**Hand-over note: visit to a spare-parts warehouse**

Their pickers spend most of a shift walking to fetch small parts in plastic bins. They want a mobile picking robot with an arm. It drives to the racking, takes bins off the shelves, carries them in its own rack and brings them to packing. We expect to sell 40 a year.

- **Bins (theirs, fixed):** 210 x 135 x 82 mm, standing about 20 mm apart. Each has three fixed cross dividers. The middle one is 3 mm thick and 30 mm off centre, with 26 mm clear on each side.
- **Their shelves:** 400 to 1,500 mm above the floor, 450 mm free above each. Bin middles lie up to 300 mm behind the front edge.
- **Aboard:** at least 18 bins that the robot stows and fetches itself, and at least five open levels for staff to load by hand. Each bin support and each open level bears 12 kg.
- **Arm:** 3 kg at the tool flange. They own tools for ISO 9409-1-50-4-M6.
- **Pace:** shelf to robot in 20 s once parked; at least 1.2 m/s on the move.
- **Base:** rated to carry 1,500 kg on level floor, everything above the base included, because other modules will follow. In picking trim it also climbs 5% ramps.
- **Energy:** an eight-hour shift at 700 W average, from their 48 V charging docks.
- **Size when driving:** at most 1,050 mm wide and 2,000 mm high. Empty mass at most 700 kg, for the mezzanine lift.
- **Surroundings:** dry, dusty halls, 5 to 40 °C, with people in the same aisles. ISO 3691-4 applies to driving and ISO 10218-1 to the arm.
- **Cost:** works cost of 80,000 euros at most.

**Design reasoning**

**What the bins decide**

The bins stand 20 mm apart. A finger with its pad is 11.5 mm thick and has to open 8 mm, so gripping from outside would use 19.5 of those 20 mm. I grip inside instead: two fingers pinch the middle divider, with about 7 mm to spare in each well. The hand points down. To bring the fingers in over the rim it needs 82 for the bin, 147 from fingertip to flange, 115 to the wrist axis and 30 for its barrel: 374 mm of the 450 allowed.

In my own rack that height is costly. Fixed shelves with 374 mm of headroom give three levels in the 1,313 mm between plinth and roof, and one row of five bins on each makes 15. Two rows, one served from each side, would be enough, but under a shelf the hand cannot lean, so the rearmost bins would need an arm of over 850 mm. So the bins ride on trays that run 400 mm out of the side, clear of the rack. The levels can then lie 115 mm apart: a bin's rim is 91 mm above its shelf, and the next shelf's lip is at 96. Five levels with two trays each and two bins a tray make 20 places. Six open shelves stay above them.

Each tray runs on ball slides and a 10 x 12 lead screw. Bringing 15 kg to 200 mm/s in 0.1 s takes 30 N plus friction, against 80 N rated.

**A short arm on a column that turns**

An arm on a fixed shoulder at mid height would have to cover some 590 mm up and down and 820 mm sideways, about 1 m to the wrist. Its own weight would then eat the payload. I use 636 mm from shoulder to wrist and put the arm on a lift. Coming in over a bin on the 1,500 mm shelf, the wrist stands at 1,844. With the wrist 580 mm ahead, the shoulder must climb to 1,583; the lift takes it from 712 to 1,616.

A column that faces forward only would leave the rearmost bin 1.4 m behind the shoulder. So the column slews 99 degrees each way at the front of the platform. The rearmost bin is then still 822 mm from the shoulder in plan, and the hand must lean up to 55 degrees to reach it. A 45 degree bracket sets the shoulder 206 mm ahead of the carriage.

With the arm stretched, 3 kg at 751 mm puts 22 N m on J2, and I estimate 29 more for links and gripper: 51 N m. The motor gives 52 without end through a 100:1 strain wave reducer whose average limit is 75. J1 lies at 45 degrees and sees about 0.7 of that, 36 N m. J3 needs about 25 of 31 N m, J5 about 5.2 of 7.7. Lifting a 3 kg bin off the rearmost tray asks up to 24 + 29 = 53 N m of J2 and about 7.4 of J5, but only for seconds; their peaks are 107 and 19. J4 and J6 carry only the offset of hand and bin, and have the drives of J3 and J5. Three drive sizes, each used twice, share one layout: turned can, frameless motor, hollow shaft, brake, two encoders. J2's brake holds 1.2 x 100 = 120 N m.

A belt hoist would be lighter, but the arm would hang on the belt. I take a 25 x 10 ball screw with a brake on its top end, so it holds even if the drive belt at the foot breaks: 2.5 x 2π / 0.010 = 1,570 N, against about 245 N of carriage, arm and load. At 300 mm/s the screw turns at 1,800 rpm. With a 21.5 mm root and 1,150 mm between bearings its limit is 15.1e7 x 21.5 / 1,150² = 2,450 rpm. The servo's 1.27 N m gives about 700 N. Two size 20 rails guide the carriage.

For the slew I put the inertia with the arm stretched at 20 kg m². Reaching 90 deg/s in 0.3 s takes 105 N m, against 120 rated through a 121:1 hollow reducer. A crossed roller ring of 240 mm takes the tilt. A matched shim keeps it from fighting the reducer's own bearing.

In the gripper, 1.8 N m on a 6.3 mm pinion radius is 286 N. After rack friction I count on 85 N a finger. At a friction of 0.5 that holds 85 N, against 29 N of bin.

**Two sprung wheels to move 1,500 kg**

Four omnidirectional wheels would need four drives. The cost aim decides for two drive wheels amidships and four castors, which also turn on the spot. At the foot of a 5% ramp the middle of a 1,060 mm castor base is 530 x 0.05 / 2 = 13 mm off the floor line, so the wheels hang on rockers with about 15 mm of travel each way. Each spring gives 55 x 11.7 = 640 N. Times 330/170, plus the unit's weight, that is about 1,440 N on the wheel, and 780 N at full drop.

Full of goods the robot weighs 787 kg. The ramp asks 787 x 9.81 x 0.07 = 540 N with rolling drag. The motors give 900 N. On the level, the fully loaded base asks 1,900 x 9.81 x 0.02 = 370 N. With the wheels at full drop and a friction of 0.5 the tyres grip 780 N, and still about 600 N in reverse, when the drive force unloads the trailing rockers.

**Forty a year**

No part may carry an expensive tool. The chassis is laser-cut S235, with a 9.5 mm floor and 7.9 mm sides, welded. The rack is welded tube. Shelves and most covers are 1.9 mm aluminium sheet, which also saves mass. The arm's links are sand-cast A356 with 4 mm cored walls, machined only at seats and holes. The column's spine is an extrusion with milled rail seats. The curved housing would need a large injection mould; I vacuum form it in two 3 mm ABS halves with 2 degrees of draft. Corners and joint caps are printed in PA12. Motors, reducers, bearings, rails, screw, slides, castors, battery and controllers are bought.

Power and bus climb through the 40 mm slew bore, the spine and an energy chain. They then pass from joint to joint through the hollow shafts, and J6 has a slip ring.

Chassis, rack, slew unit, column and arm are built aside and bolted together in that order. Electrics and tyres come out through the side hatches, the computer once its neighbour is out, and the battery through the rear. A wheel drive, its spring, the braking resistor or a harness needs the rack lifted off, which is the price of a closed deck.

**Check against the brief**

- **Bins, open levels:** met in number, 20 and 6.
- **12 kg each:** to be tested. A tray run out puts an estimated 38 N m on slides good for 44.
- **Their shelves:** reach met by geometry, with the wrist 580 mm ahead of the shoulder at 1,500 mm. Drawing a bin out past its neighbours is to be tested: the arm must do it alone, as the wheels have no torque while it is out.
- **Stowing in every place:** to be tested. The lowest rear place is marginal, with the arm nearly stretched; without it 19 are left, against the 18 asked.
- **3 kg at the flange:** to be tested; J2 has only 1 N m in hand.
- **Tool face:** met, with four M6 on a 50 mm circle, a 31.5 mm recess and a 6 mm pin. My gripper suits dividers, not loose goods, and has no brake. It keeps its grip because no stop cuts the 24 V rail, but a blown fuse could drop the bin. Its motor needs a spring-applied brake, light enough for J2: the 1 N m in hand there bears some 130 g at 780 mm, the longer body included. The gripper must grow to hold it, by no more than the 1,616 - 1,583 = 33 mm that the lift has in hand. What has to be worked out is a brake for this flat motor that keeps within both.
- **20 s:** to be tested. A full lift takes 3 s, the slew 1.4 s and the tray 2 s meanwhile; I expect about 10 s in all.
- **1.2 m/s:** met, 1.5.
- **1,500 kg:** missed where the floor is uneven. With at most 400 kg of platform, less 294 kg on the drive wheels, an even floor and a centred load put up to 400 kg on each castor, rated 500. If a bad floor left the load on two, they would be overloaded. Each must be rated for half of it, (1,900 - 294) / 2 = 803 kg, which may cost wider wheels and stronger mounts. What has to be worked out is a castor of that rating that still turns in the floor plate's 184 mm openings, and whether its shelf bears the load.
- **5% ramp in picking trim:** to be tested on a dusty ramp. By calculation it climbs at a friction of 0.5, but reversing up leaves only a tenth in hand. If the tyres slip, the rocker springs must be stiffer. With 1,500 kg aboard it would take up to 1,900 x 9.81 x 0.07 = 1,300 N, more than the motors' rated 900.
- **Eight hours:** met by calculation at room temperature, not shown at 5 °C. With 120 Ah, 48 x 120 / 700 = 8.2 h would hold only for a new battery, fully discharged. Cells aged to 80%, with a tenth kept back, ask for 8 x 700 / 46.8 / (0.8 x 0.9) = 166 Ah. In common cells that would be 35% bulkier, too much for the rear bay, so I take 442 dense round cells of 5 Ah, 13 in series and 34 side by side: 170 Ah at 46.8 V, and 46.8 x 170 x 0.8 x 0.9 / 700 = 8.2 h. They are 21 x 70 mm and lie lengthwise in four layers of up to 111, where the case's section has room for 125. The layers take some 300 of its 360 mm and leave the rest to the electronics. The cells weigh 31 of the battery's 52 kg. How many shifts they last until 80%, and how much they give at 5 °C, needs their maker's word.
- **Docks:** to be tested. The 48 V contacts at the rear must suit their docks, and the docks must end the charge at 13 x 4.2 = 54.6 V.
- **Width, height:** met, 910 and 1,768 mm with the arm stowed. With the column facing forward the shoulder stands 330 mm ahead of the nose, above the scanners' plane, so routes must allow for it. For people, the scanners' stop fields are set to reach 330 mm further and to cover its sweep in turns. A safety sensor must also watch the path at its height. What has to be worked out is a place from which it sees past the arm, and its cable's way to the safety controller.
- **Mass:** met on estimate, 595 kg.
- **Dust, temperature:** to be tested. The reducers have lip seals; the joint gaps are only narrowed.
- **Safety standards:** missed until the gripper has its brake and the shoulder its sensor; the rest is to be tested. There are two scanners, four stop buttons, and a controller that frees the wheels only with trays shut and arm stowed. The joint brakes' hold at half voltage needs their maker's word.
- **Cost:** not costed; the parts list must be priced against the 80,000 euros before release. Two wheel drives, shared joint drives, sand castings, bent sheet and the formed housing serve it.

**Open points**

The model that follows does not have these yet:
- **Hold up its release:** the gripper's brake, the stronger castors, and the sensor at the shoulder's height.

design.py (build123d, millimetres) builds the pieces and their assembly, and ends with product, the parts list, where each made piece names the folder of its shop programs. Its other words: bodies: what moves as one, the first standing still; joins: how the copies of a body hold; joints: a tree, each at 0 in the pose drawn; stops: copies that meet at the end of a range; couples: gears, screws, belts and cables; rolls: how it runs on the floor; springs: their two ends; order: each copy with the way it comes from, and how far; show: about six seconds of the product at work; along: threaded on before the wire is fixed; bends: pressed aside as the other moves; carries: the load of its use; yearly: how many are made in a year; spec: the ratings, loads, sizes and flows of such a product; drives: what moves each axis; tools: tool points with their payload; harnesses: wires and cables with their ends, holds and runs, cut to length; tolerances: datums, sizes and fits that matter, by piece. Part 1 of 7:

FILE: design.py
"""Warehouse picking robot: driven platform, bin rack, slewing lift column, six-axis arm and gripper."""
import math
from collections import defaultdict
from contextlib import contextmanager
from dataclasses import dataclass
from functools import cache

from build123d import *


# ------------------------------------------------------------------ stock, finishes and standards
THIN, SKIN, STOUT, LEDGE, STRAP, WALL, PLATE, SLAB = 1.21, 1.9, 3.04, 4.76, 6.35, 7.94, 9.53, 12.7  # sheet and plate gauges
STEEL, SHEET_STEEL, SHAFT_STEEL = "mild steel S235", "steel DC01", "steel C45"
ALU, SHEET_ALU, PROFILE_ALU, CAST_ALU = "aluminium 6061-T6", "aluminium 5052-H32", "aluminium 6063-T6", "aluminium A356"
WHITE, BLACK, GREY, DARK, ORANGE = "#f2f3f3 paint", "#121214 paint", "#58585a paint", "#34332f paint", "#e8a01c paint"
GLOW, TEAL = "#9af6ff plastic", "#0f948e plastic"
SLIP, PRESS, BOND = 0.04, 0.02, 0.06  # on diameter: a pilot's play, a press fit's interference, a glued seat's gap
RETAINED = 0.03  # play of a seat that takes retaining compound
LEAD_IN = 0.5
DOWEL_D, DOWEL_LENGTH, DOWEL_DEPTH = 6, 12, 7
PITCH = {2: 0.4, 2.5: 0.45, 3: 0.5, 4: 0.7, 5: 0.8, 6: 1, 8: 1.25, 10: 1.5, 12: 1.75}  # ISO 261
CLEAR = {2: 2.4, 2.5: 2.9, 3: 3.4, 4: 4.5, 5: 5.5, 6: 6.6, 8: 9, 10: 11}  # ISO 273, medium
CAP_HEAD = {2: 3.8, 2.5: 4.5, 3: 5.5, 4: 7, 5: 8.5, 6: 10, 8: 13, 10: 16}  # ISO 4762
BUTTON_HEAD = {2.5: 4.7, 3: 5.7, 4: 7.6, 5: 9.5, 6: 10.5, 8: 14}  # ISO 7380
PLUGS = {  # a socket's mouth: along the row, across it, depth
    "JST SH 4": (5, 2.8, 2.5), "JST PH 5": (11.8, 4.5, 4.5), "Nano-Fit 2x3": (8.5, 6.5, 6), "Micro-Fit 2x1": (6.9, 3.9, 6), "Micro-Fit 2x2": (6.9, 6.9, 6),
    "Micro-Fit 2x3": (9.9, 6.9, 6), "Micro-Fit 2x4": (12.9, 6.9, 6), "Micro-Fit 2x6": (18.9, 6.9, 6), "Micro-Fit 2x8": (24.9, 6.9, 6),
    "Mini-Fit 2x1": (9.6, 5.4, 9), "Mega-Fit 2x1": (12.7, 7.3, 11), "SB50": (35.5, 16, 2.5), "USB-C": (9, 3.4, 6.5), "RJ45": (13.5, 13, 2.5)}
UP, DOWN, FRONT, REAR, LEFT, RIGHT = (0, 0, 1), (0, 0, -1), (1, 0, 0), (-1, 0, 0), (0, 1, 0), (0, -1, 0)
BOTH = (-1, 1)
CUT = Mode.SUBTRACT

PIECES, PORTS = {}, {}


def made(name, material, finish, **words):
    """Lists the piece that the function below it draws as made in the shop."""
    PIECES[name] = {"folder": name.lower().replace(" ", "_"), "material": material, "finish": finish, **words}
    return lambda function: function


def bought(name, article, finish=None, grams=None, ports=None, **words):
    """Lists a bought piece. ports: its sockets and terminals as (kind, mouth, way out, way along the pins)."""
    given = {"bought": article, "finish": finish, "grams": grams, **words}
    PIECES[name] = {key: value for key, value in given.items() if value is not None}
    PORTS[name] = ports or {}
    return lambda function: function


# ------------------------------------------------------------------ features that many pieces share
def outline(corners, plane=Plane.XY):
    """A face through corners (u, v) or (u, v, radius)."""
    points, marks = [Vector(*c[:2]) for c in corners], []
    for k, corner in enumerate(corners):
        here, radius = points[k], corner[2] if len(corner) > 2 else 0
        back, on = (points[k - 1] - here).normalized(), (points[(k + 1) % len(points)] - here).normalized()
        if radius:
            half = math.radians(back.get_angle(on)) / 2
            crown = here + (back + on).normalized() * (radius / math.sin(half) - radius)
            marks.append([here + back * (radius / math.tan(half)), crown, here + on * (radius / math.tan(half))])
        else:
            marks.append([here])
    edges = []
    for mark, following in zip(marks, marks[1:] + marks[:1]):
        if len(mark) == 3:
            edges.append(Edge.make_three_point_arc(*mark))
        if (mark[-1] - following[0]).length > 1e-6:
            edges.append(Edge.make_line(mark[-1], following[0]))
    face = Face(Wire(edges))
    return plane * (face if face.normal_at().Z > 0 else -face)


def folded(line, gauge, plane):
    """Section of a bent sheet. The metal lies left of the line; a third number is a corner's inner radius (else one gauge)."""
    points, near, far = [Vector(*p[:2]) for p in line], [], []
    ways = [(b - a).normalized() for a, b in zip(points, points[1:])]
    for k, point in enumerate(points):
        before, after = ways[max(k - 1, 0)], ways[min(k, len(ways) - 1)]
        across = Vector(-before.Y - after.Y, before.X + after.X) * (gauge / (1 + before.dot(after)))
        inner, turn = line[k][2] if len(line[k]) > 2 else gauge, before.cross(after).Z
        radii = (0, 0) if abs(turn) < 1e-9 else (inner + gauge, inner) if turn > 0 else (inner, inner + gauge)
        near.append((point.X, point.Y, radii[0]))
        far.append(((point + across).X, (point + across).Y, radii[1]))
    return outline(near + far[::-1], plane)


def bolt_circle(diameter, count, z=0, first=0, centre=(0, 0)):
    return [polar(diameter / 2, first + 360 * k / count, z, centre) for k in range(count)]


def polar(radius, angle, z=0, centre=(0, 0)):
    return centre[0] + radius * math.cos(math.radians(angle)), centre[1] + radius * math.sin(math.radians(angle)), z


def grid(xs, ys, zs):
    """Every point with one of the xs, ys and zs; each is a number or several."""
    xs, ys, zs = (v if isinstance(v, (tuple, list, range)) else (v,) for v in (xs, ys, zs))
    return [(x, y, z) for x in xs for y in ys for z in zs]


def pair(half, middle=0):
    return middle - half, middle + half


def moved(spots, way, distance):
    return [tuple(Vector(spot) + Vector(way) * distance) for spot in spots]


def point_in(frame, point):
    return tuple((frame * Pos(*point)).position)


def way_in(frame, way):
    return tuple((frame * Pos(*way)).position - frame.position)


def block(xs, ys, zs, radius=0, mode=Mode.ADD):
    """A box between two x, two y and two z, its upright edges rounded."""
    corners = [(xs[0], ys[0], radius), (xs[1], ys[0], radius), (xs[1], ys[1], radius), (xs[0], ys[1], radius)]
    extrude(outline(corners, Plane.XY.offset(min(zs))), abs(zs[1] - zs[0]), mode=mode)


def boss(diameter, spots, way, length, mode=Mode.ADD):
    add([Solid.make_cylinder(diameter / 2, length, Plane(spot, z_dir=way)) for spot in spots], mode=mode)


def drill(diameter, spots, way, depth):
    boss(diameter, spots, way, depth, CUT)


def tap(size, spots, way, depth):
    """Blind tapped holes: the tap drill goes three pitches deeper than the thread."""
    drill(size, spots, way, depth)
    drill(tap_drill(size), spots, way, depth + 3 * PITCH[size])


def tap_drill(size):
    return {8: 6.8, 12: 10.2}.get(size, size - PITCH[size])


def counterbore(size, spots, way, depth, sink):
    drill(CLEAR[size], spots, way, depth)
    drill(CAP_HEAD[size] + (1 if size > 4 else 0.6), spots, way, sink)


def turned(profile, frame=Location(), mode=Mode.ADD):
    """Revolves (diameter, z) corners about the frame's z axis; a third number is a corner's radius."""
    section = outline([(c[0] / 2, *c[1:]) for c in profile], Plane.XZ)
    add(frame * Solid.revolve(section, 360, Axis.Z), mode=mode)


def ring(bore, diameter, z0, z1, frame=Location(), mode=Mode.ADD):
    turned([(bore, z0), (diameter, z0), (diameter, z1), (bore, z1)], frame, mode)


def sockets(name):
    """Cuts the mouths of a bought unit's sockets."""
    for kind, mouth, out, row in PORTS[name].values():
        if kind in PLUGS:
            long, wide, deep = PLUGS[kind]
            corners = [(u * (long / 2 + 0.1), v * (wide / 2 + 0.1)) for u, v in ((-1, -1), (1, -1), (1, 1), (-1, 1))]
            extrude(outline(corners, Plane(mouth, x_dir=row, z_dir=out)), -deep, mode=CUT)


def threads(size, spots, way, depth, male=False, pitch=None):
    return [{"male": male, "d": size, "pitch": pitch or PITCH[size], "from": a, "to": b} for a, b in zip(spots, moved(spots, way, depth))]


ORIGIN = [(0, 0, 0)]


# ------------------------------------------------------------------ standard parts
def hexagon(across_flats, z):
    return outline([p[:2] for p in bolt_circle(across_flats / math.cos(math.pi / 6), 6)], Plane.XY.offset(z))


def make_cap_screw(size, length):
    with BuildPart() as part:
        turned([(0, -length), (size, -length), (size, 0), (CAP_HEAD[size], 0), (CAP_HEAD[size], size), (0, size)])
        extrude(hexagon(0.8 * size, size), -0.55 * size, mode=CUT)
    return part.part


def make_button_screw(size, length):
    head, height = BUTTON_HEAD[size], 0.55 * size
    with BuildPart() as part:
        turned([(0, -length), (size, -length), (size, 0), (head, 0), (head, 0.2 * height), (0.8 * size, height), (0, height)])
        extrude(hexagon(0.6 * size, height), -0.6 * height, mode=CUT)
    return part.part


def make_hex_screw(size, length, across_flats, height):
    with BuildPart() as part:
        extrude(hexagon(across_flats, 0), height)
        boss(size, ORIGIN, DOWN, length)
    return part.part


def make_set_screw(size, length):
    with BuildPart() as part:
        ring(0, size, -length, 0)
        extrude(hexagon(size / 2, 0), -0.4 * length, mode=CUT)
    return part.part


def make_nut(size, across_flats, height):
    with BuildPart() as part:
        extrude(hexagon(across_flats, 0), height)
        drill(size, ORIGIN, UP, height)
    return part.part


def make_ring(bore, diameter, width):
    """A bush, a band, a stud or a washer."""
    with BuildPart() as part:
        ring(bore, diameter, 0, width)
    return part.part


bought("Dowel", f"ISO2338 {DOWEL_D}x{DOWEL_LENGTH}")
bought("Saddle insert", "INSERT M4x6")
bought("Pod insert", "INSERT M3x4")


def make_insert(size, diameter, length):
    with BuildPart() as part:
        ring(size, diameter, -length, 0)
    return part.part


def make_grommet(hole, wall):
    """It lines a wall from z = 0 down."""
    bore, lip, flange = hole - 3, 1.4, hole + 2.8
    with BuildPart() as part:
        turned([(bore, lip), (flange, lip), (flange, 0), (hole, 0), (hole, -wall), (flange, -wall), (hole, -wall - lip), (bore, -wall - lip)])
    return part.part


def make_inner_ring(bore, diameter, width):
    with BuildPart() as part:
        turned([(bore, width), (bore, 0), *raceway(bore + 0.32 * (diameter - bore), width)])
    return part.part


def make_outer_ring(bore, diameter, width):
    with BuildPart() as part:
        turned([(diameter, width), (diameter, 0), *raceway(bore + 0.32 * (diameter - bore) + 0.06, width)])
    return part.part


def raceway(diameter, width):
    return [(diameter, 0), (diameter, 0.3 * width), (diameter + 3, width / 2), (diameter, 0.7 * width), (diameter, width)]


# ================================================================== PLATFORM
# Covers and frame plates share one datum: the floor, midway between the drive wheels. Each is drawn for the right side or the front.
NOSE_X, SIDE_Y, DECK_Z, SKIRT_Z = 765, 455, 293, 20
NOSE_R, CHIN_R, CHIN_X, BEVEL = 85, 62, 757, 35
WHITE_Y, SEAM_X, SEAM = 366, 650, 0.5
GAP_Z0, GAP_Z1 = 102, 133  # the slit that the scanners look through
SILL_Z, SILL_BEVEL, WINDOW_Z, WINDOW_X = 92, 20, 217, 700
SHELL, BUMPER_WALL, THINNEST_PRINT = 3, 6, 0.8  # walls of printed covers
FRAME_X, FRAME_Y, FLOOR_Z0 = 640, 364, 30
FLOOR_Z, TOP_Z = FLOOR_Z0 + PLATE, DECK_Z - SKIN
ROOF_Z, INSIDE_Y = TOP_Z - PLATE, FRAME_Y - WALL
TOP_X, TOP_Y, BAY_X = 678, 400, 230
BULKHEAD_X = (-FRAME_X, -BAY_X - WALL, BAY_X, FRAME_X - WALL)
TIE_BAR_Y, TIE_BAR_Z, TIE_BAR_D = 200, 254, 7.938
BEAM_X, BEAM_Z, BEAM_LUG = NOSE_X - SKIN, (140, 198), 28
BEAM_SCREWS = grid(FRAME_X + BEAM_LUG / 2, -FRAME_Y, pair(17, sum(BEAM_Z) / 2))
END_LEDGE_X, END_LEDGE_Y, END_LEDGE_Z = 735, 430, GAP_Z0 - SKIN - LEDGE / 2
DOOR_Y = 168  # the battery slides out at the rear
# Behind each side light a hatch closes the wheel's door and two windows, through which the electrics come out
SERVICE_WINDOW, WHEEL_DOOR_X, WHEEL_DOOR_Z = ((244, 424), (100, 268)), 106, 208
HATCH_X, HATCH_Z, HATCH_SCREWS = 446, (94, 276), grid(pair(135) + pair(435), -FRAME_Y - SKIN, (110, 260))

NOSE_SCREWS = grid(655, (-330, -165, 0, 165, 330), DECK_Z)
STRIP_Y, STRIP_Z, STRIP_LENGTH, STRIP_HEIGHT, STRIP_SCREW_Y = 218, 163, 238, 18, 128
FACE_SCREWS = grid(NOSE_X, pair(STRIP_SCREW_Y, -STRIP_Y) + pair(STRIP_SCREW_Y, STRIP_Y), STRIP_Z) + grid(NOSE_X, pair(STRIP_Y + STRIP_SCREW_Y), 190)
DECK_SCREWS = grid((-480, -150, 150), pair(351), DECK_Z)
LID_TONGUE = (389, 150)  # the lid reaches under the rack to the pedestal
UPPER_RAIL_SCREWS = grid((-560, -330, -110, 110, 330, 560), -388, DECK_Z)
LOWER_RAIL_SCREWS = grid(pair(125) + pair(275) + pair(430) + pair(580), -412, SILL_Z)
MASK_SCREWS = grid(pair(205) + pair(355) + pair(500), -397, SILL_Z)
UPPER_CORNER_SCREWS = [(658, -390, DECK_Z), (669, -376, DECK_Z)]
CORNER_PEG, CORNER_PEG_HOLE = (749.5, -FRAME_Y, 176), 7
LOWER_CORNER_SCREWS = [(724, -380, GAP_Z0), (664, -420, GAP_Z0)]
BUMPER_SCREWS = grid(715, pair(320) + pair(190), GAP_Z0)
POD_Y, POD_Z, POD_PROUD = 77, 278, 5
DISPLAY_Y, DISPLAY_Z = 57, (188, 260)
POD_SCREWS = grid(NOSE_X, pair(45), 160)
BUTTON_X, BUTTON_HOLE, CAMERA_SIZE = 570, 22.5, (86, 21)  # IEC 60947-5-1 panel hole
ISOLATOR_AT, CHARGER_AT = (NOSE_X, -40, 169), (NOSE_X, 40, 169)  # on the rear end
PANEL_HOLE, PANEL_SCREW_Y, PANEL_FLANGE = 32, 26, 4
REAR_UNIT_SCREWS = [(NOSE_X, y, at[2]) for at in (ISOLATOR_AT, CHARGER_AT) for y in pair(PANEL_SCREW_Y, at[1])]
REAR_BUTTONS, REAR_BUTTON_D = grid(NOSE_X, (120, 160), 186), 12  # reset and brake release

MASK_Y, MASK_TOP, PANE, CELL_WEB = 388, 228, 3, 4
SIDE_CELL_FIELD = (pair(602), (121, 205))
SIDE_CELLS = [(-576, 158), (-530, 167), (-497, 128), (-456, 182), (-457, 146), (-389, 180), (-396, 144), (-319, 163), (-337, 130), (-288, 131),
              (-276, 175), (-228, 176), (-229, 141), (-166, 167), (-172, 130), (-119, 179), (-115, 142), (-68, 173), (-44, 141), (7, 173),
              (40, 143), (80, 173), (124, 178), (118, 140), (171, 164), (180, 128), (237, 171), (236, 135), (311, 168), (292, 126), (346, 128),
              (397, 180), (400, 146), (476, 172), (468, 136), (518, 122), (544, 160), (592, 192), (587, 146)]
LED_LENGTH, LED_WIDTH, BOARD, LED_Z = 1160, 24, 1.6, 163
LED_SCREW_X, LED_PLUG_X = (-550, -216, 0, 216, 550), 570
SIDE_CABLE_D = 32
SIDE_CABLE_HOLES = grid(pair(BUTTON_X), -FRAME_Y, 246) + [(0, -FRAME_Y, 246), (606, -FRAME_Y, LED_Z + 20)]

# Running gear
WHEEL_D, WHEEL_Y, AXLE_Z = 200, (280, 340), 100
ROCKER_Y, ROCKER_T, ROCKER_HALF, ROCKER_DISC, ROCKER_EYE = 236, 30, 22, 140, 54
PIVOT_X, PIVOT_D, PIVOT_Z, LUG_PLAY = 170, 16, (-25, 75), 0.3  # both rockers trail: a forward stop draws the chassis down on its castors
BUSH_D, BUSH_LENGTH, BUSH_FLANGE, SLEEVE_D = 22, 25, (28, 3), 34  # bushes 75 apart: 5 MPa at the wheel's peak torque
GEAR_D, GEAR_FLANGE, GEAR_CIRCLE, HUB_CIRCLE, HUB_FACE = 96, 10, 116, 56, 68
SPRING_X, SPRING_TRAVEL, ROCKER_SWING = -160, 30.3, 5  # the wheel rises and drops 15; the foot of a 5% ramp asks 13
SPRING_D, SPRING_WIRE, SPRING_COILS, SPRING_FITTED, SPRING_FREE = 44, 5.5, 14, 142, 197  # 11.7 N/mm: 1440 N on each wheel, 780 N at full drop
POST_D, POST_HOLE, POST_STOP_D, POST_SPIGOT, POST_BORE, POST_THREAD = 15, 22, 30, (20, 6), 10.5, 22
CAP_T, SPRING_CAP_BORE, SPRING_CAP_FLOOR, SPRING_SCREW = 6, 25, 28, 100  # the screw is 17 into the post before the cap meets the free spring
ARCH_X, ARCH_Y, ARCH_Z, ARCH_FOOT, ARCH_GAP = 109, (271, INSIDE_Y - 1), 224, 16, 4
ARCH_SCREWS = grid(pair(ARCH_X + 10), (-295, -335), FLOOR_Z + THIN)
CASTOR_X, CASTOR_Y, CASTOR_Z, CASTOR_D, CASTOR_TRAIL = 530, 255, 135, 100, 35
CASTOR_SCREWS, CASTOR_WEB_X, CASTOR_WEB_Y = grid(pair(52.5), pair(40), 0), 434, 174

SLEW_X, READ_HEAD_AT = 510, (84, 128)
PEDESTAL_SCREWS = grid(pair(90), pair(160), 0)
SLEEPER_X, RACK_FOOT_Y = (-300, 310), 290
RACK_FOOT_SCREWS = grid((-40, 0, 40), -40, 0)
RACK_CABLE_X, TRAY_CABLE_Y, RACK_CABLE_HOLE = (-546, 326), 110, 16
SLEEPER_CABLE_Y = (-TRAY_CABLE_Y, 0, TRAY_CABLE_Y)  # light barriers, rack light, tray drives
DECK_CABLE_HOLES = [(RACK_CABLE_X[0], 0, DECK_Z)] + grid(RACK_CABLE_X[1], SLEEPER_CABLE_Y, DECK_Z)


@dataclass(frozen=True)
class Case:
    """A bought box on the chassis floor, with a screw lug at each end."""
    at: tuple
    size: tuple
    screw_x: float = 0

    @property
    def screws(self):
        return grid(self.screw_x, pair(self.size[1] / 2 + 8), 0)


LUG_T, LUG_INSET = 3, 6
BATTERY = Case((-432, 0), (360, 290, 215), -160)
CASES = {"Battery": [BATTERY], "Contactor": [Case((-378, 211), (80, 60, 70)), Case((-378, 306), (80, 60, 70))],
         "Converter": [Case((-290, 262), (80, 130, 50))], "Wheel controller": [Case((-335, -262), (140, 110, 45))],
         "Safety controller": [Case((335, -262), (90, 110, 70))], "Computer": [Case((320, 0), (130, 180, 60))],
         "Braking resistor": [Case((-130, 0), (50, 180, 30))]}
POWER_BOARD_AT, POWER_BOARD_SIZE, POWER_BOARD_LIFT = (350, 232), (110, 224), 10
POWER_BOARD_SCREWS = grid(pair(50), (-107, 0, 107), 0)
POWER_PLUGS = {"drive rail": ("J1", -42, 78), "converter": ("J2", -32, -48), "column": ("J3", 24, 0), "computer": ("J4", 24, -32), "wheels": ("J5", 24, -66),
               "safety": ("J6", 24, -82), "right lights": ("J7", 24, -98), "left lights": ("J8", 24, -16), "slew": ("J9", 24, 104), "lift": ("J10", 24, 84),
               "arm": ("J11", 24, 64), "buses": ("J12", 28.2, 47), "trays": ("J13", 24, 32)}  # reference, and where pin 1 lies


def half_turn(spots):
    """The spots, and the same on the other side or end of the platform."""
    return list(spots) + [(-x, -y, z) for x, y, z in spots]


def cells(seeds, field, plane):
    """The windows of a light mask: each seed's share of the field, less half a web all round."""
    (u0, u1), (v0, v1) = field
    for seed in map(Vector, seeds):
        corners = [Vector(u0, v0), Vector(u1, v0), Vector(u1, v1), Vector(u0, v1)]
        for other in (o for o in map(Vector, seeds) if o != seed):
            way, kept = (other - seed).normalized(), []
            over = [(c - (seed + other) / 2).dot(way) + CELL_WEB / 2 for c in corners]
            for k, corner in enumerate(corners):
                if over[k - 1] * over[k] < 0:
                    kept.append(corners[k - 1] + (corner - corners[k - 1]) * (over[k - 1] / (over[k - 1] - over[k])))
                if over[k] <= 0:
                    kept.append(corner)
            corners = kept
        corners, rounded = [c for k, c in enumerate(corners) if (c - corners[k - 1]).length > 4], []
        for k, corner in enumerate(corners):
            back, on = corners[k - 1] - corner, corners[(k + 1) % len(corners)] - corner
            room = 0.4 * min(back.length, on.length) * math.tan(math.radians(back.get_angle(on)) / 2)
            rounded.append((corner.X, corner.Y, min(3, room)))
        yield outline(rounded, plane)


# ------------------------------------------------------------------ welded chassis
@made("Floor plate", STEEL, BLACK)
def make_floor_plate():
    with BuildPart() as part:
        with BuildSketch():
            Rectangle(2 * FRAME_X, 2 * FRAME_Y)
            with GridLocations(2 * CASTOR_X, 2 * CASTOR_Y, 2, 2):
                Circle(92, mode=CUT)
            with GridLocations(0, 2 * FRAME_Y, 1, 2):  # the tyre keeps 6 from these edges at any height, and comes off sideways
                RectangleRounded(2 * WHEEL_DOOR_X, 2 * (FRAME_Y - ARCH_Y[0] - 2), 4, mode=CUT)
            with GridLocations(0, 360, 1, 2):  # the motors drop with their wheels
                RectangleRounded(120, 200, 10, mode=CUT)
        extrude(amount=PLATE)
        drill(POST_SPIGOT[0] + 0.3, grid(SPRING_X, pair(ROCKER_Y + ROCKER_T / 2), 0), UP, PLATE)
        drill(22, moved(PEDESTAL_SCREWS, FRONT, SLEW_X), UP, PLATE)  # the driver's way to the pedestal's screws
        for name, cases in CASES.items():
            drill(8 if name == "Battery" else 5, [point_in(Pos(*c.at), s) for c in cases for s in c.screws], UP, PLATE)
        drill(3, [point_in(Pos(*POWER_BOARD_AT), s) for s in POWER_BOARD_SCREWS], UP, PLATE)
        drill(4, [(x, y, 0) for x, y, _ in half_turn(ARCH_SCREWS)], UP, PLATE)
    return part.part


def rack_bolts(z):
    return [(x + dx, side * (RACK_FOOT_Y - dy), z) for x in SLEEPER_X for side in BOTH for dx, dy, _ in RACK_FOOT_SCREWS]


@made("Top plate", STEEL, BLACK)
def make_top_plate():
    corner_screws = [(sx * x, sy * y, z) for x, y, z in UPPER_CORNER_SCREWS for sx in BOTH for sy in BOTH]
    with BuildPart() as part:
        block(pair(TOP_X), pair(TOP_Y), (ROOF_Z, TOP_Z), 3)
        for xs, half in (((-622, -244), 170), (pair(215), 343), ((245, 610), 142)):  # hatches over the three bays
            block(xs, pair(half), (ROOF_Z, TOP_Z), 12, CUT)
        block(pair(ARCH_X + ARCH_FOOT + 5), pair(INSIDE_Y), (ROOF_Z, TOP_Z), 4, CUT)  # the wheel arches go in here
        drill(4, half_turn(NOSE_SCREWS + UPPER_RAIL_SCREWS) + DECK_SCREWS + corner_screws, DOWN, SKIN + PLATE)
        drill(8, rack_bolts(TOP_Z), DOWN, PLATE)
        drill(CLEAR[10], moved(PEDESTAL_SCREWS, (SLEW_X, 0, TOP_Z), 1), DOWN, PLATE)
    return part.part


@made("Side plate", STEEL, BLACK)
def make_side_plate():
    with BuildPart() as part:
        block(pair(FRAME_X), (-FRAME_Y, -INSIDE_Y), (FLOOR_Z, ROOF_Z))
        drill(SIDE_CABLE_D, SIDE_CABLE_HOLES, LEFT, WALL)
        (x0, x1), (z0, z1) = SERVICE_WINDOW
        for end in BOTH:
            extrude(outline([(end * x, z, 12) for x, z in ((x0, z0), (x1, z0), (x1, z1), (x0, z1))], Plane.XZ.offset(INSIDE_Y)), WALL, mode=CUT)
        door = [(-WHEEL_DOOR_X, FLOOR_Z), (WHEEL_DOOR_X, FLOOR_Z), (WHEEL_DOOR_X, WHEEL_DOOR_Z, 80), (-WHEEL_DOOR_X, WHEEL_DOOR_Z, 80)]
        extrude(outline(door, Plane.XZ.offset(INSIDE_Y)), WALL, mode=CUT)
        drill(9, grid(LED_SCREW_X, -FRAME_Y, LED_Z), LEFT, WALL)  # room for the hatch's clinch nuts
        drill(4, HATCH_SCREWS, LEFT, SKIN + WALL)
    return part.part


@made("Bulkhead", STEEL, BLACK)
def make_bulkhead():
    top = TIE_BAR_Z + TIE_BAR_D / 2
    with BuildPart() as part:
        block((0, WALL), pair(INSIDE_Y), (FLOOR_Z, ROOF_Z))
        extrude(outline([(-270, 155, 15), (270, 155, 15), (270, top, 15), (-270, top, 15)], Plane.YZ), WALL, mode=CUT)
    return part.part


@made("Rear bulkhead", STEEL, BLACK)
def make_rear_bulkhead():
    with BuildPart() as part:
        add(make_bulkhead())
        block((0, WALL), pair(DOOR_Y), (FLOOR_Z, TIE_BAR_Z), mode=CUT)
    return part.part


@made("Battery keeper", STEEL, BLACK)
def make_battery_keeper():
    """The battery's lug slides under its ramp, and stops at x = 0."""
    gap = LUG_T + 0.3
    with BuildPart() as part:
        extrude(outline([(0, 0), (18, 0), (18, 24), (-24, 24, 8), (-24, gap + 4), (-14, gap), (0, gap)], Plane.XZ.offset(-PLATE / 2)), PLATE)
    return part.part


@made("Beam lug", STEEL, BLACK)
def make_beam_lug():
    with BuildPart() as part:
        block((FRAME_X, FRAME_X + BEAM_LUG), pair(PLATE / 2), BEAM_Z)
        drill(8, [(x, -PLATE / 2, z) for x, _, z in BEAM_SCREWS], LEFT, PLATE)
    return part.part


TIE_BAR_LENGTH = 1380


@made("Tie bar", STEEL, BLACK)
def make_tie_bar():
    with BuildPart() as part:
        boss(TIE_BAR_D, [(-TIE_BAR_LENGTH / 2, 0, 0)], FRONT, TIE_BAR_LENGTH)
    return part.part


@made("Side ledge", STEEL, BLACK)
def make_side_ledge():
    with BuildPart() as part:
        block((WHEEL_DOOR_X, FRAME_X), (-425, -FRAME_Y), pair(LEDGE / 2))
        drill(4, [(x, y, LEDGE / 2) for x, y, _ in LOWER_RAIL_SCREWS + MASK_SCREWS if x > 0], DOWN, LEDGE)
    return part.part


def end_ledge(y0, y1):
    screws = BUMPER_SCREWS + [(x, side * y, z) for x, y, z in LOWER_CORNER_SCREWS for side in BOTH]
    extrude(outline([(FRAME_X, y0), (END_LEDGE_X, y0, 5), (END_LEDGE_X, y1, 5), (FRAME_X, y1)], Plane.XY.offset(-LEDGE / 2)), LEDGE)
    drill(4, [(x, y, LEDGE / 2) for x, y, _ in screws if y0 < y < y1], DOWN, LEDGE)


@made("End ledge", STEEL, BLACK)
def make_end_ledge():
    with BuildPart() as part:
        end_ledge(-END_LEDGE_Y, END_LEDGE_Y)
    return part.part


@made("Rear ledge", STEEL, BLACK)
def make_rear_ledge():
    with BuildPart() as part:
        end_ledge(DOOR_Y, END_LEDGE_Y)
    return part.part


SCANNER_AT, SCANNER_SIZE = (705, -FRAME_Y - 40, BEAM_Z[0]), 80
SCANNER_SCREWS = grid(pair(28), SCANNER_SIZE / 2, 14)


@made("End beam", STEEL, BLACK)
def make_end_beam():
    """It is screwed on: with its cover and the bumper off, the rear end is open for the battery."""
    line = [(FRAME_X, -FRAME_Y), (BEAM_X, -FRAME_Y, 5), (BEAM_X, FRAME_Y, 5), (FRAME_X, FRAME_Y)]
    with BuildPart() as part:
        extrude(folded(line, LEDGE, Plane.XY.offset(BEAM_Z[0])), BEAM_Z[1] - BEAM_Z[0])
        strip_windows()
        drill(CLEAR[4], FACE_SCREWS[:4], REAR, SKIN + LEDGE)
        drill(4, FACE_SCREWS[4:] + REAR_UNIT_SCREWS, REAR, SKIN + LEDGE)
        drill(PANEL_HOLE, [ISOLATOR_AT, CHARGER_AT], REAR, SKIN + LEDGE)
        drill(CLEAR[5], moved(SCANNER_SCREWS, SCANNER_AT, 1), LEFT, LEDGE)
        drill(CORNER_PEG_HOLE, [CORNER_PEG], LEFT, 2 * FRAME_Y)
        drill(CLEAR[8], BEAM_SCREWS, LEFT, 2 * FRAME_Y)
        drill(REAR_BUTTON_D + 0.5, REAR_BUTTONS, REAR, SKIN + LEDGE)
    return part.part


@made("Castor shelf", STEEL, BLACK)
def make_castor_shelf():
    reach = INSIDE_Y - CASTOR_Y
    with BuildPart() as part:
        block(pair(FRAME_X - WALL - CASTOR_X), (-reach, 70), (0, PLATE))
        drill(8, CASTOR_SCREWS, UP, PLATE)
    return part.part


@made("Castor web", STEEL, BLACK)
def make_castor_web():
    """It props the castor's shelf, and keeps what the castor throws off the electrics."""
    with BuildPart() as part:
        block(pair(STOUT / 2), (CASTOR_WEB_Y, INSIDE_Y), (FLOOR_Z, CASTOR_Z))
    return part.part


@made("Pivot lug", STEEL, BLACK)
def make_pivot_lug():
    foot = FLOOR_Z - AXLE_Z
    with BuildPart() as part:
        extrude(outline([(-42, foot), (42, foot), (20, 20, 16), (-20, 20, 16)]), PLATE)
        drill(PIVOT_D, ORIGIN, UP, PLATE)
    return part.part


# ------------------------------------------------------------------ running gear; z runs outward along the axle
@made("Rocker", ALU, "aluminium")
def make_rocker():
    tip = SPRING_X - SPRING_D / 2 - 6
    with BuildPart() as part:
        with BuildSketch() as plan:
            add(outline([(PIVOT_X, -ROCKER_HALF), (tip, -ROCKER_HALF, 6), (tip, ROCKER_HALF, 6), (PIVOT_X, ROCKER_HALF)]))
            Circle(ROCKER_DISC / 2)
            with Locations((PIVOT_X, 0)):
                Circle(ROCKER_EYE / 2)
            fillet([v for v in plan.vertices() if v.X > -ROCKER_DISC / 2 and math.isclose(abs(v.Y), ROCKER_HALF)], 20)
        extrude(amount=ROCKER_T)
        drill(GEAR_D, ORIGIN, UP, ROCKER_T)
        drill(SLEEVE_D, [(PIVOT_X, 0, 0)], UP, ROCKER_T)
        chamfer([e for e in part.edges().group_by(Axis.Z)[0] if e.is_closed], LEAD_IN)
        drill(8, bolt_circle(GEAR_CIRCLE, 6), UP, ROCKER_T)
        drill(POST_HOLE, [(SPRING_X, ROCKER_HALF, ROCKER_T / 2)], RIGHT, 2 * ROCKER_HALF)
    return part.part


@made("Pivot sleeve", SHAFT_STEEL, "blackened steel")
def make_pivot_sleeve():
    z0, z1, seat, mouth = PIVOT_Z[0] + BUSH_FLANGE[1], PIVOT_Z[1] - BUSH_FLANGE[1], SLEEVE_D + 2 * PRESS, BUSH_D + 2 * LEAD_IN
    with BuildPart() as part:
        turned([(BUSH_D, z0 + LEAD_IN), (mouth, z0), (SLEEVE_D + 6, z0), (SLEEVE_D + 6, 0), (seat, 0), (seat, ROCKER_T), (SLEEVE_D - 1, ROCKER_T + 2),
                (SLEEVE_D - 1, z1), (mouth, z1), (BUSH_D, z1 - LEAD_IN)])
    return part.part


POST_STOP = AXLE_Z - ROCKER_HALF - SPRING_TRAVEL - FLOOR_Z
POST_LENGTH = POST_STOP + 2 * (ROCKER_HALF + SPRING_TRAVEL)


@made("Spring post", STEEL, BLACK, threads=threads(10, [(0, 0, POST_LENGTH)], DOWN, POST_THREAD))
def make_spring_post():
    (spigot, sunk), thread_z = POST_SPIGOT, POST_LENGTH - POST_THREAD
    with BuildPart() as part:
        turned([(POST_BORE, -sunk), (spigot, -sunk), (spigot, 0), (POST_STOP_D, 0), (POST_STOP_D, POST_STOP), (POST_D, POST_STOP), (POST_D, POST_LENGTH),
                (10, POST_LENGTH), (10, thread_z), (POST_BORE, thread_z)])
    return part.part


@made("Spring cap", SHAFT_STEEL, "zinc steel")
def make_spring_cap():
    seat = SPRING_FITTED - SPRING_TRAVEL
    with BuildPart() as part:
        turned([(POST_BORE, 0), (POST_STOP_D, 0), (POST_STOP_D, seat), (SPRING_D + 4, seat), (SPRING_D + 4, seat + CAP_T), (SPRING_CAP_BORE, seat + CAP_T),
                (SPRING_CAP_BORE, SPRING_CAP_FLOOR), (POST_BORE, SPRING_CAP_FLOOR)])
    return part.part


bought("Spring screw with lock patch", f"ISO4017 M10x{SPRING_SCREW}", "zinc steel")


@made("Wheel arch", SHEET_STEEL, BLACK)
def make_wheel_arch():
    (inner, outer), relief, nose = ARCH_Y, 2 * THIN + 0.5, GEAR_D / 2 + ARCH_GAP
    walls = [(ARCH_X, -outer), (ARCH_X, -inner), (-ARCH_X, -inner), (-ARCH_X, -outer)]
    roof = [(-inner, FLOOR_Z + relief), (-inner, ARCH_Z), (-outer, ARCH_Z)]
    foot = [(ARCH_X - THIN, FLOOR_Z + ARCH_FOOT), (ARCH_X - THIN, FLOOR_Z), (ARCH_X + ARCH_FOOT, FLOOR_Z)]
    top = AXLE_Z + SPRING_TRAVEL / 2 + nose
    with BuildPart() as part:
        extrude(folded(walls, THIN, Plane.XY.offset(FLOOR_Z + relief)), ARCH_Z - FLOOR_Z - 2 * relief)
        extrude(folded(roof, THIN, Plane.YZ.offset(relief - ARCH_X)), 2 * (ARCH_X - relief))
        for line in (foot, [(-x, z) for x, z in foot[::-1]]):
            extrude(folded(line, THIN, Plane.XZ.offset(inner + 2 * relief)), outer - inner - 2 * relief)
        extrude(outline([(-nose, FLOOR_Z), (nose, FLOOR_Z), (nose, top, nose), (-nose, top, nose)], Plane.XZ.offset(inner)), THIN, mode=CUT)
        drill(CLEAR[4], ARCH_SCREWS, DOWN, THIN)
    return part.part


@made("Rocker spring", "spring steel", "blackened steel")
def make_rocker_spring():
    return make_ring(SPRING_D - 2 * SPRING_WIRE, SPRING_D, SPRING_FITTED)


@bought("Pivot bush", "flanged sintered bronze bush 16 x 22 x 25", "bronze", 36, material="sintered bronze")
def make_pivot_bush():
    with BuildPart() as part:
        ring(PIVOT_D, BUSH_D + 2 * PRESS, 0, BUSH_LENGTH)
        ring(PIVOT_D, BUSH_FLANGE[0], 0, BUSH_FLANGE[1])
    return part.part


bought("Pivot nut", "ISO7040 M12")
LUG_Z = (PIVOT_Z[0] - LUG_PLAY - PLATE, PIVOT_Z[1] + LUG_PLAY)
PIVOT_GRIP = LUG_Z[1] + PLATE - LUG_Z[0]


@bought("Pivot screw", "shoulder screw ISO 7379 16 x 120, M12", "blackened steel", 240, threads=threads(12, [(0, 0, PIVOT_GRIP)], UP, 18, True))
def make_pivot_screw():
    with BuildPart() as part:
        turned([(0, -11), (24, -11), (24, 0), (PIVOT_D - 0.06, 0), (PIVOT_D - 0.06, PIVOT_GRIP), (12, PIVOT_GRIP), (12, PIVOT_GRIP + 18), (0, PIVOT_GRIP + 18)])
        extrude(hexagon(8, -11), 6, mode=CUT)
    return part.part


WHEEL_DRIVE = "wheel drive: servo motor 48 V 1000 W, planetary gearbox 20:1, 45 N m at the hub, with brake and safety encoder"


@bought("Wheel drive", WHEEL_DRIVE, "black paint", 10500,
        {"power": ("lead", (20, 48, -120), LEFT, FRONT), "signal": ("Micro-Fit 2x3", (-20, 48, -120), LEFT, FRONT),
         "speed": ("Micro-Fit 2x3", (0, 48, -138), LEFT, FRONT)})
def make_wheel_drive():
    with BuildPart() as part:
        block(pair(48), pair(48), (-150, -GEAR_FLANGE), 14)
        turned([(0, -GEAR_FLANGE), (134, -GEAR_FLANGE), (134, 0), (GEAR_D - SLIP, 0), (GEAR_D - SLIP, 58), (60, 58), (60, 20), (0, 20)])
        drill(CLEAR[8], bolt_circle(GEAR_CIRCLE, 6), DOWN, GEAR_FLANGE)
        drill(17, bolt_circle(GEAR_CIRCLE, 6, -GEAR_FLANGE), DOWN, 140)
        sockets("Wheel drive")
    return part.part


@bought("Wheel drive hub", WHEEL_DRIVE, "steel", 1500, threads=threads(8, bolt_circle(HUB_CIRCLE, 6, HUB_FACE), DOWN, 9.5))
def make_wheel_drive_hub():
    with BuildPart() as part:
        turned([(0, 20.05), (59.9, 20.05), (59.9, 58.2), (80, 58.2), (80, HUB_FACE), (32 - SLIP, HUB_FACE), (32 - SLIP, HUB_FACE + 6), (0, HUB_FACE + 6)])
        drill(8, bolt_circle(HUB_CIRCLE, 6, HUB_FACE), DOWN, 9.5)
    return part.part


WHEEL_WEB = 12


@bought("Drive wheel", "drive wheel 200 x 60, polyurethane tyre on an iron rim", "#d9731f plastic", 5600)
def make_drive_wheel():
    z0, z1 = (y - ROCKER_Y for y in WHEEL_Y)
    with BuildPart() as part:
        turned([(150, z0), (WHEEL_D, z0, 4), (WHEEL_D, z1, 4), (150, z1), (150, HUB_FACE + WHEEL_WEB), (32, HUB_FACE + WHEEL_WEB), (32, HUB_FACE), (150, HUB_FACE)])
        drill(CLEAR[8], bolt_circle(HUB_CIRCLE, 6, HUB_FACE), UP, WHEEL_WEB)
    return part.part


CASTOR, CASTOR_PLATE = "swivel castor 100 x 40, polyurethane, 500 kg", 6
CASTOR_AXLE = (-CASTOR_TRAIL, 0, CASTOR_D / 2 - CASTOR_Z)


@bought("Castor plate", CASTOR, "zinc steel", 1100)
def make_castor_plate():
    with BuildPart() as part:
        block(pair(66), pair(54), (-CASTOR_PLATE, 0), 12)
        ring(50, 84, -20, -CASTOR_PLATE)
        drill(CLEAR[8], CASTOR_SCREWS, DOWN, CASTOR_PLATE)
    return part.part


@bought("Castor fork", CASTOR, "zinc steel", 1200)
def make_castor_fork():
    x, _, z = CASTOR_AXLE
    with BuildPart() as part:
        turned([(0, -CASTOR_PLATE - 0.05), (49.9, -CASTOR_PLATE - 0.05), (49.9, -20.05), (90, -20.05), (90, -28), (0, -28)])
        for y in (-26.2, 20.2):
            extrude(outline([(-36, -27), (34, -27), (x + 10, z - 14, 10), (x - 16, z - 14, 10)], Plane.XZ.offset(y)), 6)
        boss(15, [(x, -30, z)], LEFT, 60)
    return part.part


@bought("Castor wheel", CASTOR, "#d9731f plastic", 1100)
def make_castor_wheel():
    with BuildPart() as part:
        turned([(15.1, -20), (CASTOR_D, -20, 5), (CASTOR_D, 20, 5), (15.1, 20)], Rot(90, 0, 0))
    return part.part


# ------------------------------------------------------------------ platform covers
def whole_deck():
    with BuildPart() as part:
        block(pair(FRAME_X - SEAM), pair(WHITE_Y - SEAM), (TOP_Z, DECK_Z), 1)
        block(pair(70, SLEW_X), pair(112), (TOP_Z, DECK_Z), 12, CUT)  # under the pedestal
        drill(CLEAR[4], DECK_SCREWS, DOWN, SKIN)
        drill(CLEAR[8], rack_bolts(DECK_Z), DOWN, SKIN)
        drill(CLEAR[10], moved(PEDESTAL_SCREWS, (SLEW_X, 0, DECK_Z), 1), DOWN, SKIN)
        drill(RACK_CABLE_HOLE, DECK_CABLE_HOLES + [(SLEW_X + READ_HEAD_AT[0], READ_HEAD_AT[1], DECK_Z)], DOWN, SKIN)
    return part.part


def lid_plan(grown):
    """The lid's joint with the deck lies under the rack's front sleeper."""
    (tip, tongue), joint = (v + grown for v in LID_TONGUE), SLEEPER_X[1] + grown
    half = [(-NOSE_X, SIDE_Y, 0), (joint, SIDE_Y, 0), (joint, tongue, 6 - grown), (tip, tongue, 6 + grown)]
    return outline(half + [(x, -y, r) for x, y, r in half[::-1]], Plane.XY.offset(TOP_Z))


@made("Deck", SHEET_ALU, WHITE)
def make_deck():
    with BuildPart() as part:
        add(whole_deck())
        extrude(lid_plan(SEAM), SKIN, mode=CUT)
    return part.part


@made("Deck lid", SHEET_ALU, WHITE)
def make_deck_lid():
    """It comes off, after the rack, only for a wheel drive, its spring, the resistor or a harness; tyres and electrics are reached from the sides."""
    with BuildPart() as part:
        add(whole_deck())
        extrude(lid_plan(0), SKIN, mode=Mode.INTERSECT)
    return part.part


def strip_windows():
    for y in pair(STRIP_Y):
        block((NOSE_X - 8, NOSE_X), pair(STRIP_LENGTH / 2 + 0.3, y), pair(STRIP_HEIGHT / 2 + 0.3, STRIP_Z), mode=CUT)


def end_cover():
    line = [(NOSE_X, GAP_Z1), (NOSE_X, DECK_Z, NOSE_R - SKIN), (FRAME_X, DECK_Z)]
    extrude(folded(line, SKIN, Plane.XZ.offset(SEAM - WHITE_Y)), 2 * (WHITE_Y - SEAM))
    strip_windows()
    drill(CLEAR[4], NOSE_SCREWS, DOWN, SKIN)
    drill(CLEAR[4], FACE_SCREWS, REAR, SKIN)


NOSE_CENTRE = (NOSE_X - NOSE_R, DECK_Z - NOSE_R)

@made("Front cover", SHEET_ALU, WHITE)
def make_front_cover():
    sill = DISPLAY_Z[0] + 14
    opening = [NOSE_CENTRE, (NOSE_CENTRE[0], sill), (NOSE_X + 40, sill), polar(NOSE_R + 40, 42, 0, NOSE_CENTRE)[:2]]
    with BuildPart() as part:
        end_cover()
        extrude(outline(opening, Plane.XZ), DISPLAY_Y + 4, both=True, mode=CUT)  # behind the display
        drill(CLEAR[3], POD_SCREWS, REAR, SKIN)
    return part.part


@made("Rear cover", SHEET_ALU, WHITE)
def make_rear_cover():
    with BuildPart() as part:
        end_cover()
        drill(PANEL_HOLE, [ISOLATOR_AT, CHARGER_AT], REAR, SKIN)
        drill(CLEAR[4], REAR_UNIT_SCREWS, REAR, SKIN)
        drill(REAR_BUTTON_D + 0.5, REAR_BUTTONS, REAR, SKIN)
    return part.part


DISPLAY_GLASS, DISPLAY_DEPTH, POD_INSERT = 1.5, 12, (3, 4, 4)
DISPLAY_AT, DISPLAY_SCREWS = (NOSE_X + POD_PROUD, 0, sum(DISPLAY_Z) / 2), grid(-DISPLAY_DEPTH, pair(40), 20)


@made("Display pod", "PA12", WHITE)
def make_display_pod():
    face = NOSE_X + POD_PROUD
    nose = [(FRAME_X, GAP_Z1), (NOSE_X, GAP_Z1), (NOSE_X, DECK_Z, NOSE_R), (FRAME_X, DECK_Z)]
    with BuildPart() as part:
        block((NOSE_X - 60, face), pair(POD_Y), (GAP_Z1, POD_Z), 2)
        extrude(outline(nose, Plane.XZ), POD_Y, both=True, mode=CUT)
        block((NOSE_X - 60, NOSE_X - 1), pair(POD_Y - SHELL), (NOSE_CENTRE[1], POD_Z - SHELL), mode=CUT)
        block((face - DISPLAY_GLASS, face), pair(DISPLAY_Y + 0.3), (DISPLAY_Z[0] - 0.3, DISPLAY_Z[1] + 0.3), mode=CUT)
        block((NOSE_X - 10, face), pair(DISPLAY_Y - 5), (DISPLAY_Z[0] + 15, DISPLAY_Z[1] - 5), mode=CUT)
        for x, y, z in moved(DISPLAY_SCREWS, DISPLAY_AT, 1):  # the display is screwed to two lugs under the roof
            block((x - SHELL, x), pair(9, y), (z - 6, POD_Z - 1))
            drill(CLEAR[3], [(x, y, z)], REAR, SHELL)
        drill(POD_INSERT[1], POD_SCREWS, FRONT, POD_INSERT[2])
    return part.part


@bought("Display", "5 inch touch display, USB-C, 5 V 3 W", "#10246e plastic", 140, {"usb": ("USB-C", (-DISPLAY_DEPTH, 0, 4), REAR, LEFT)},
        threads=threads(3, DISPLAY_SCREWS, FRONT, 6))
def make_display():
    half = (DISPLAY_Z[1] - DISPLAY_Z[0]) / 2
    with BuildPart() as part:
        block((-DISPLAY_GLASS, 0), pair(DISPLAY_Y), pair(half))
        block((-DISPLAY_DEPTH, -DISPLAY_GLASS), pair(DISPLAY_Y - 6), (16 - half, half - 6))
        drill(3, DISPLAY_SCREWS, FRONT, 6)
        sockets("Display")
    return part.part


@bought("Light strip", "LED light bar 24 V 4 W, self-adhesive flange with brass inserts", GLOW, 90, {"in": ("Micro-Fit 2x1", (-12, 0, 0), REAR, LEFT)},
        threads=threads(4, grid(0, pair(STRIP_SCREW_Y), 0), REAR, 9))
def make_light_strip():
    with BuildPart() as part:
        block((-12, 0), pair(STRIP_SCREW_Y + 6), pair(STRIP_HEIGHT / 2 + 3))
        block((0, LEDGE + SKIN + 0.5), pair(STRIP_LENGTH / 2), pair(STRIP_HEIGHT / 2))
        drill(4, grid(0, pair(STRIP_SCREW_Y), 0), REAR, 9)
        sockets("Light strip")
    return part.part


@made("End bumper", SHEET_ALU, WHITE)
def make_end_bumper():
    line = [(SEAM_X + 30, SKIRT_Z), (CHIN_X, SKIRT_Z, CHIN_R - SKIN), (NOSE_X, GAP_Z0), (FRAME_X + 8, GAP_Z0)]
    with BuildPart() as part:
        extrude(folded(line, SKIN, Plane.XZ.offset(SEAM - WHITE_Y)), 2 * (WHITE_Y - SEAM))
        drill(CLEAR[4], BUMPER_SCREWS, DOWN, SKIN)
    return part.part


BEVEL_FACE = Plane((0, BEVEL / 2 - SIDE_Y, DECK_Z - BEVEL / 2), x_dir=FRONT, z_dir=(0, -1, 1))


@made("Upper side rail", SHEET_ALU, BLACK)
def make_upper_side_rail():
    line = [(-WHITE_Y, DECK_Z), (BEVEL - SIDE_Y, DECK_Z), (-SIDE_Y, DECK_Z - BEVEL), (-SIDE_Y, WINDOW_Z), (16 - SIDE_Y, WINDOW_Z)]
    with BuildPart() as part:
        extrude(folded(line, SKIN, Plane.YZ.offset(SEAM - SEAM_X)), 2 * (SEAM_X - SEAM))
        with BuildSketch(BEVEL_FACE):
            SlotOverall(CAMERA_SIZE[0] + 0.6, CAMERA_SIZE[1] + 0.6)
            with GridLocations(2 * BUTTON_X, 0, 2, 1):
                Circle(BUTTON_HOLE / 2)
        extrude(amount=-SKIN, mode=CUT)
        drill(CLEAR[4], UPPER_RAIL_SCREWS, DOWN, SKIN)
    return part.part


@made("Lower side rail", SHEET_ALU, BLACK)
def make_lower_side_rail():
    line = [(-WHITE_Y - 8, SILL_Z), (SILL_BEVEL - SIDE_Y, SILL_Z), (-SIDE_Y, SILL_Z - SILL_BEVEL), (-SIDE_Y, SKIRT_Z), (16 - SIDE_Y, SKIRT_Z)]
    with BuildPart() as part:
        extrude(folded(line, SKIN, Plane.YZ.offset(SEAM - SEAM_X)), 2 * (SEAM_X - SEAM))
        drill(CLEAR[4], LOWER_RAIL_SCREWS + MASK_SCREWS, DOWN, SKIN)
    return part.part


def upper_corner_body(inset):
    """The rounded end of the side surround; its bevel runs out down the nose."""
    def side_view(y, top, nose, radius):
        corners = [(SEAM_X, GAP_Z1), (nose - inset, GAP_Z1), (nose - inset, top - inset, radius - inset), (SEAM_X, top - inset)]
        return outline(corners, Plane.XZ.offset(y))
    with BuildPart() as body:
        loft([side_view(WHITE_Y, DECK_Z, NOSE_X, NOSE_R), side_view(SIDE_Y - BEVEL - inset / 2, DECK_Z, NOSE_X, NOSE_R),
              side_view(SIDE_Y - inset, DECK_Z - BEVEL + inset / 2, NOSE_X - 2, NOSE_R - 10)], ruled=True)
    return body.part


@made("Upper corner right", "PA12", BLACK)
def make_upper_corner_right():
    with BuildPart() as part:
        add(upper_corner_body(0))
        add(upper_corner_body(SHELL), mode=CUT)
        block((SEAM_X, WINDOW_X + SHELL), (-SIDE_Y + 1, 9 - SIDE_Y), (GAP_Z1, WINDOW_Z + SHELL))
        extrude(outline([(SEAM_X, GAP_Z1), (WINDOW_X, GAP_Z1), (WINDOW_X, WINDOW_Z, 6), (SEAM_X, WINDOW_Z)], Plane.XZ.offset(SIDE_Y)), -10, mode=CUT)
        block((SEAM_X, TOP_X + 1), (-TOP_Y - 1, -WHITE_Y), (ROOF_Z, TOP_Z), mode=CUT)
        drill(CLEAR[4], UPPER_CORNER_SCREWS, DOWN, SHELL)
        x, y, z = CORNER_PEG  # a peg leads knocks into the end beam
        block((x - CORNER_PEG_HOLE / 2, NOSE_X - 1), (y - 30, y - SEAM), pair(15, z))
        block((BEAM_X - SEAM, NOSE_X), (-WHITE_Y, y), pair(15, z), mode=CUT)
        boss(CORNER_PEG_HOLE - 0.8, [(x, y - SEAM, z)], LEFT, LEDGE)
    return part.part


@made("Upper corner left", "PA12", BLACK)
def make_upper_corner_left():
    return mirror(make_upper_corner_right(), Plane.XZ)


@made("Lower corner right", "PA12", BLACK)
def make_lower_corner_right():
    def side_view(inset, top):
        return outline([(SEAM_X, SKIRT_Z + inset), (CHIN_X - inset, SKIRT_Z + inset, CHIN_R - inset), (NOSE_X - inset, top, 2), (SEAM_X, top)], Plane.XZ.offset(WHITE_Y))

    def sill(inset, end):
        rise = GAP_Z0 - SILL_Z + SILL_BEVEL + 2 * inset
        corners = [(-SIDE_Y, GAP_Z0), (-SIDE_Y, GAP_Z0 - rise), (SILL_BEVEL + inset - SIDE_Y, GAP_Z0)]
        return Solid.extrude(outline(corners, Plane.YZ.offset(SEAM_X)), (end - SEAM_X, 0, 0))
    with BuildPart() as part:
        extrude(side_view(0, GAP_Z0), SIDE_Y - WHITE_Y)
        extrude(side_view(BUMPER_WALL, GAP_Z0 - 2 * BUMPER_WALL), SIDE_Y - WHITE_Y - BUMPER_WALL, mode=CUT)
        block((SEAM_X, END_LEDGE_X + SEAM), (-END_LEDGE_Y - SEAM, -WHITE_Y), (GAP_Z0 - 2 * BUMPER_WALL, GAP_Z0 - SKIN), mode=CUT)  # it closes round the steel ledge, which takes the knocks
        add(sill(SHELL, WINDOW_X + SHELL))
        add(sill(0, WINDOW_X), mode=CUT)
        drill(CLEAR[4], LOWER_CORNER_SCREWS, DOWN, SHELL)
    return part.part


@made("Lower corner left", "PA12", BLACK)
def make_lower_corner_left():
    return mirror(make_lower_corner_right(), Plane.XZ)


@made("Side light mask", SHEET_STEEL, "#8e979c paint")
def make_side_light_mask():
    line = [(-WHITE_Y - SKIN, MASK_TOP), (-MASK_Y, MASK_TOP), (-MASK_Y, SILL_Z + THIN), (-424, SILL_Z + THIN)]
    with BuildPart() as part:
        extrude(folded(line, THIN, Plane.YZ.offset(2 - FRAME_X)), 2 * (FRAME_X - 2))
        extrude(list(cells(SIDE_CELLS, SIDE_CELL_FIELD, Plane.XZ.offset(MASK_Y))), -THIN, mode=CUT)
        drill(CLEAR[4], LOWER_RAIL_SCREWS + MASK_SCREWS, UP, THIN)
    return part.part


CLINCH_HOLE = 4.2  # for a self-clinching nut M3


@made("Side hatch", SHEET_ALU, BLACK)
def make_side_hatch():  # it carries the LED board; the notch passes the camera's grommet
    (z0, z1), (low, high), tongue, notch = HATCH_Z, pair(LED_WIDTH / 2 + 3, LED_Z), LED_LENGTH / 2, SIDE_CABLE_D / 2 + 4
    sill = SIDE_CABLE_HOLES[2][2] - notch
    half = [(HATCH_X, z0, 4), (HATCH_X, low, 4), (tongue, low, 4), (tongue, high, 4), (HATCH_X, high, 4), (HATCH_X, z1, 4), (notch, z1, 4), (notch, sill, 16)]
    with BuildPart() as part:
        extrude(outline(half + [(-x, z, r) for x, z, r in half[::-1]], Plane.XZ.offset(FRAME_Y)), SKIN)
        drill(CLEAR[4], HATCH_SCREWS, LEFT, SKIN)
        drill(CLINCH_HOLE, grid(LED_SCREW_X, -FRAME_Y, LED_Z), RIGHT, SKIN)
    return part.part


PANE_SIZE, TAPE = (1236, 106), (5, 0.8)


@made("Light pane", "acrylic", GLOW)
def make_light_pane():
    with BuildPart() as part:
        with BuildSketch():
            RectangleRounded(*PANE_SIZE, 3)
        extrude(amount=PANE)
    return part.part


@bought("Pane tape", "double-sided foam tape 5 x 0.8", "dark grey plastic", 4)
def make_pane_tape():
    with BuildPart() as part:
        block(pair(PANE_SIZE[0] / 2 - 3), pair(TAPE[0] / 2), (0, TAPE[1]))
    return part.part


@made("LED board", "FR4", "white plastic")
def make_led_board():
    with BuildPart() as part:
        with BuildSketch():
            Rectangle(LED_LENGTH, LED_WIDTH)
        extrude(amount=BOARD)
        drill(3.2, grid(LED_SCREW_X, 0, 0), UP, BOARD)
    return part.part


# ------------------------------------------------------------------ platform electrics
@made("Power board", "FR4", "green plastic")
def make_power_board():
    with BuildPart() as part:
        with BuildSketch():
            Rectangle(*POWER_BOARD_SIZE)
        extrude(amount=BOARD)
        drill(3.2, POWER_BOARD_SCREWS, UP, BOARD)
        for _, x, y in (POWER_PLUGS["slew"], POWER_PLUGS["lift"]):
            drill(3, grid(pair(6.17, x), y - 6.025, 0), UP, BOARD)  # the pegs of a Mega-Fit header
    return part.part


def standoff(size, length):
    """Lists a male-female hexagon standoff, and gives its name."""
    name = f"Standoff M{size}x{length}"
    bought(name, f"hexagon standoff M{size} x {length}, male-female, steel", "zinc steel", round(0.017 * size ** 2 * length + 0.5, 1),
           threads=threads(size, ORIGIN, DOWN, size + 2, True) + threads(size, [(0, 0, length)], DOWN, 7))
    return name


def make_standoff(size, length):
    with BuildPart() as part:
        extrude(hexagon(CAP_HEAD[size], 0), length)
        boss(size, ORIGIN, DOWN, size + 2)
        drill(size, [(0, 0, length)], DOWN, 7)
    return part.part


def on_top(name, **ports):
    return {key: (kind, (x, y, CASES[name][0].size[2]), UP, LEFT) for key, (kind, x, y) in ports.items()}


BATTERY_END = BATTERY.size[0] / 2
bought("Battery", "lithium battery 48 V 170 Ah, round 5 Ah cells 13 in series and 34 in parallel, with BMS, thermistors, precharge and slow 50 A fuse, charge port dead until docked", "#2b3f63 paint", 52000,
       {"out": ("SB50", (-BATTERY_END, 110, 185), REAR, LEFT), "charge": ("SB50", (-BATTERY_END, -110, 185), REAR, LEFT),
        "can": ("Micro-Fit 2x1", (-BATTERY_END, -55, 203), REAR, LEFT)})
bought("Contactor", "two-pole DC contactor 48 V 80 A with early-make precharge resistors, coil 24 V with suppressor, mirror contact", "grey plastic", 700,
       on_top("Contactor", line=("ferrule", -28, 10), load=("ferrule", 28, 10), line_tap=("ferrule", -28, -18), load_tap=("ferrule", 28, -18), coil=("Micro-Fit 2x2", 0, 0)))
bought("Converter", "isolated DC-DC converter 48 V to 24 V 240 W, 10 A input fuse, terminals for 6 mm2", "aluminium", 900,
       on_top("Converter", line=("ferrule", -20, 45), out=("Mini-Fit 2x1", 20, -40)))
bought("Wheel controller", "two-channel controller 48 V 2 x 30 A (60 A peak), CANopen, safe torque off, 70 A brake chopper", "aluminium", 1300,
       on_top("Wheel controller", line=("ferrule", -50, 32), right=("ferrule", -45, -32), left=("ferrule", -15, 0), right_signal=("Micro-Fit 2x3", 20, 10),
              left_signal=("Micro-Fit 2x3", 20, 38), can=("Micro-Fit 2x2", 50, -38), resistor=("ferrule", 52, 10), torque_off=("Micro-Fit 2x2", 20, -38),
              battery=("Micro-Fit 2x1", -60, 0)))
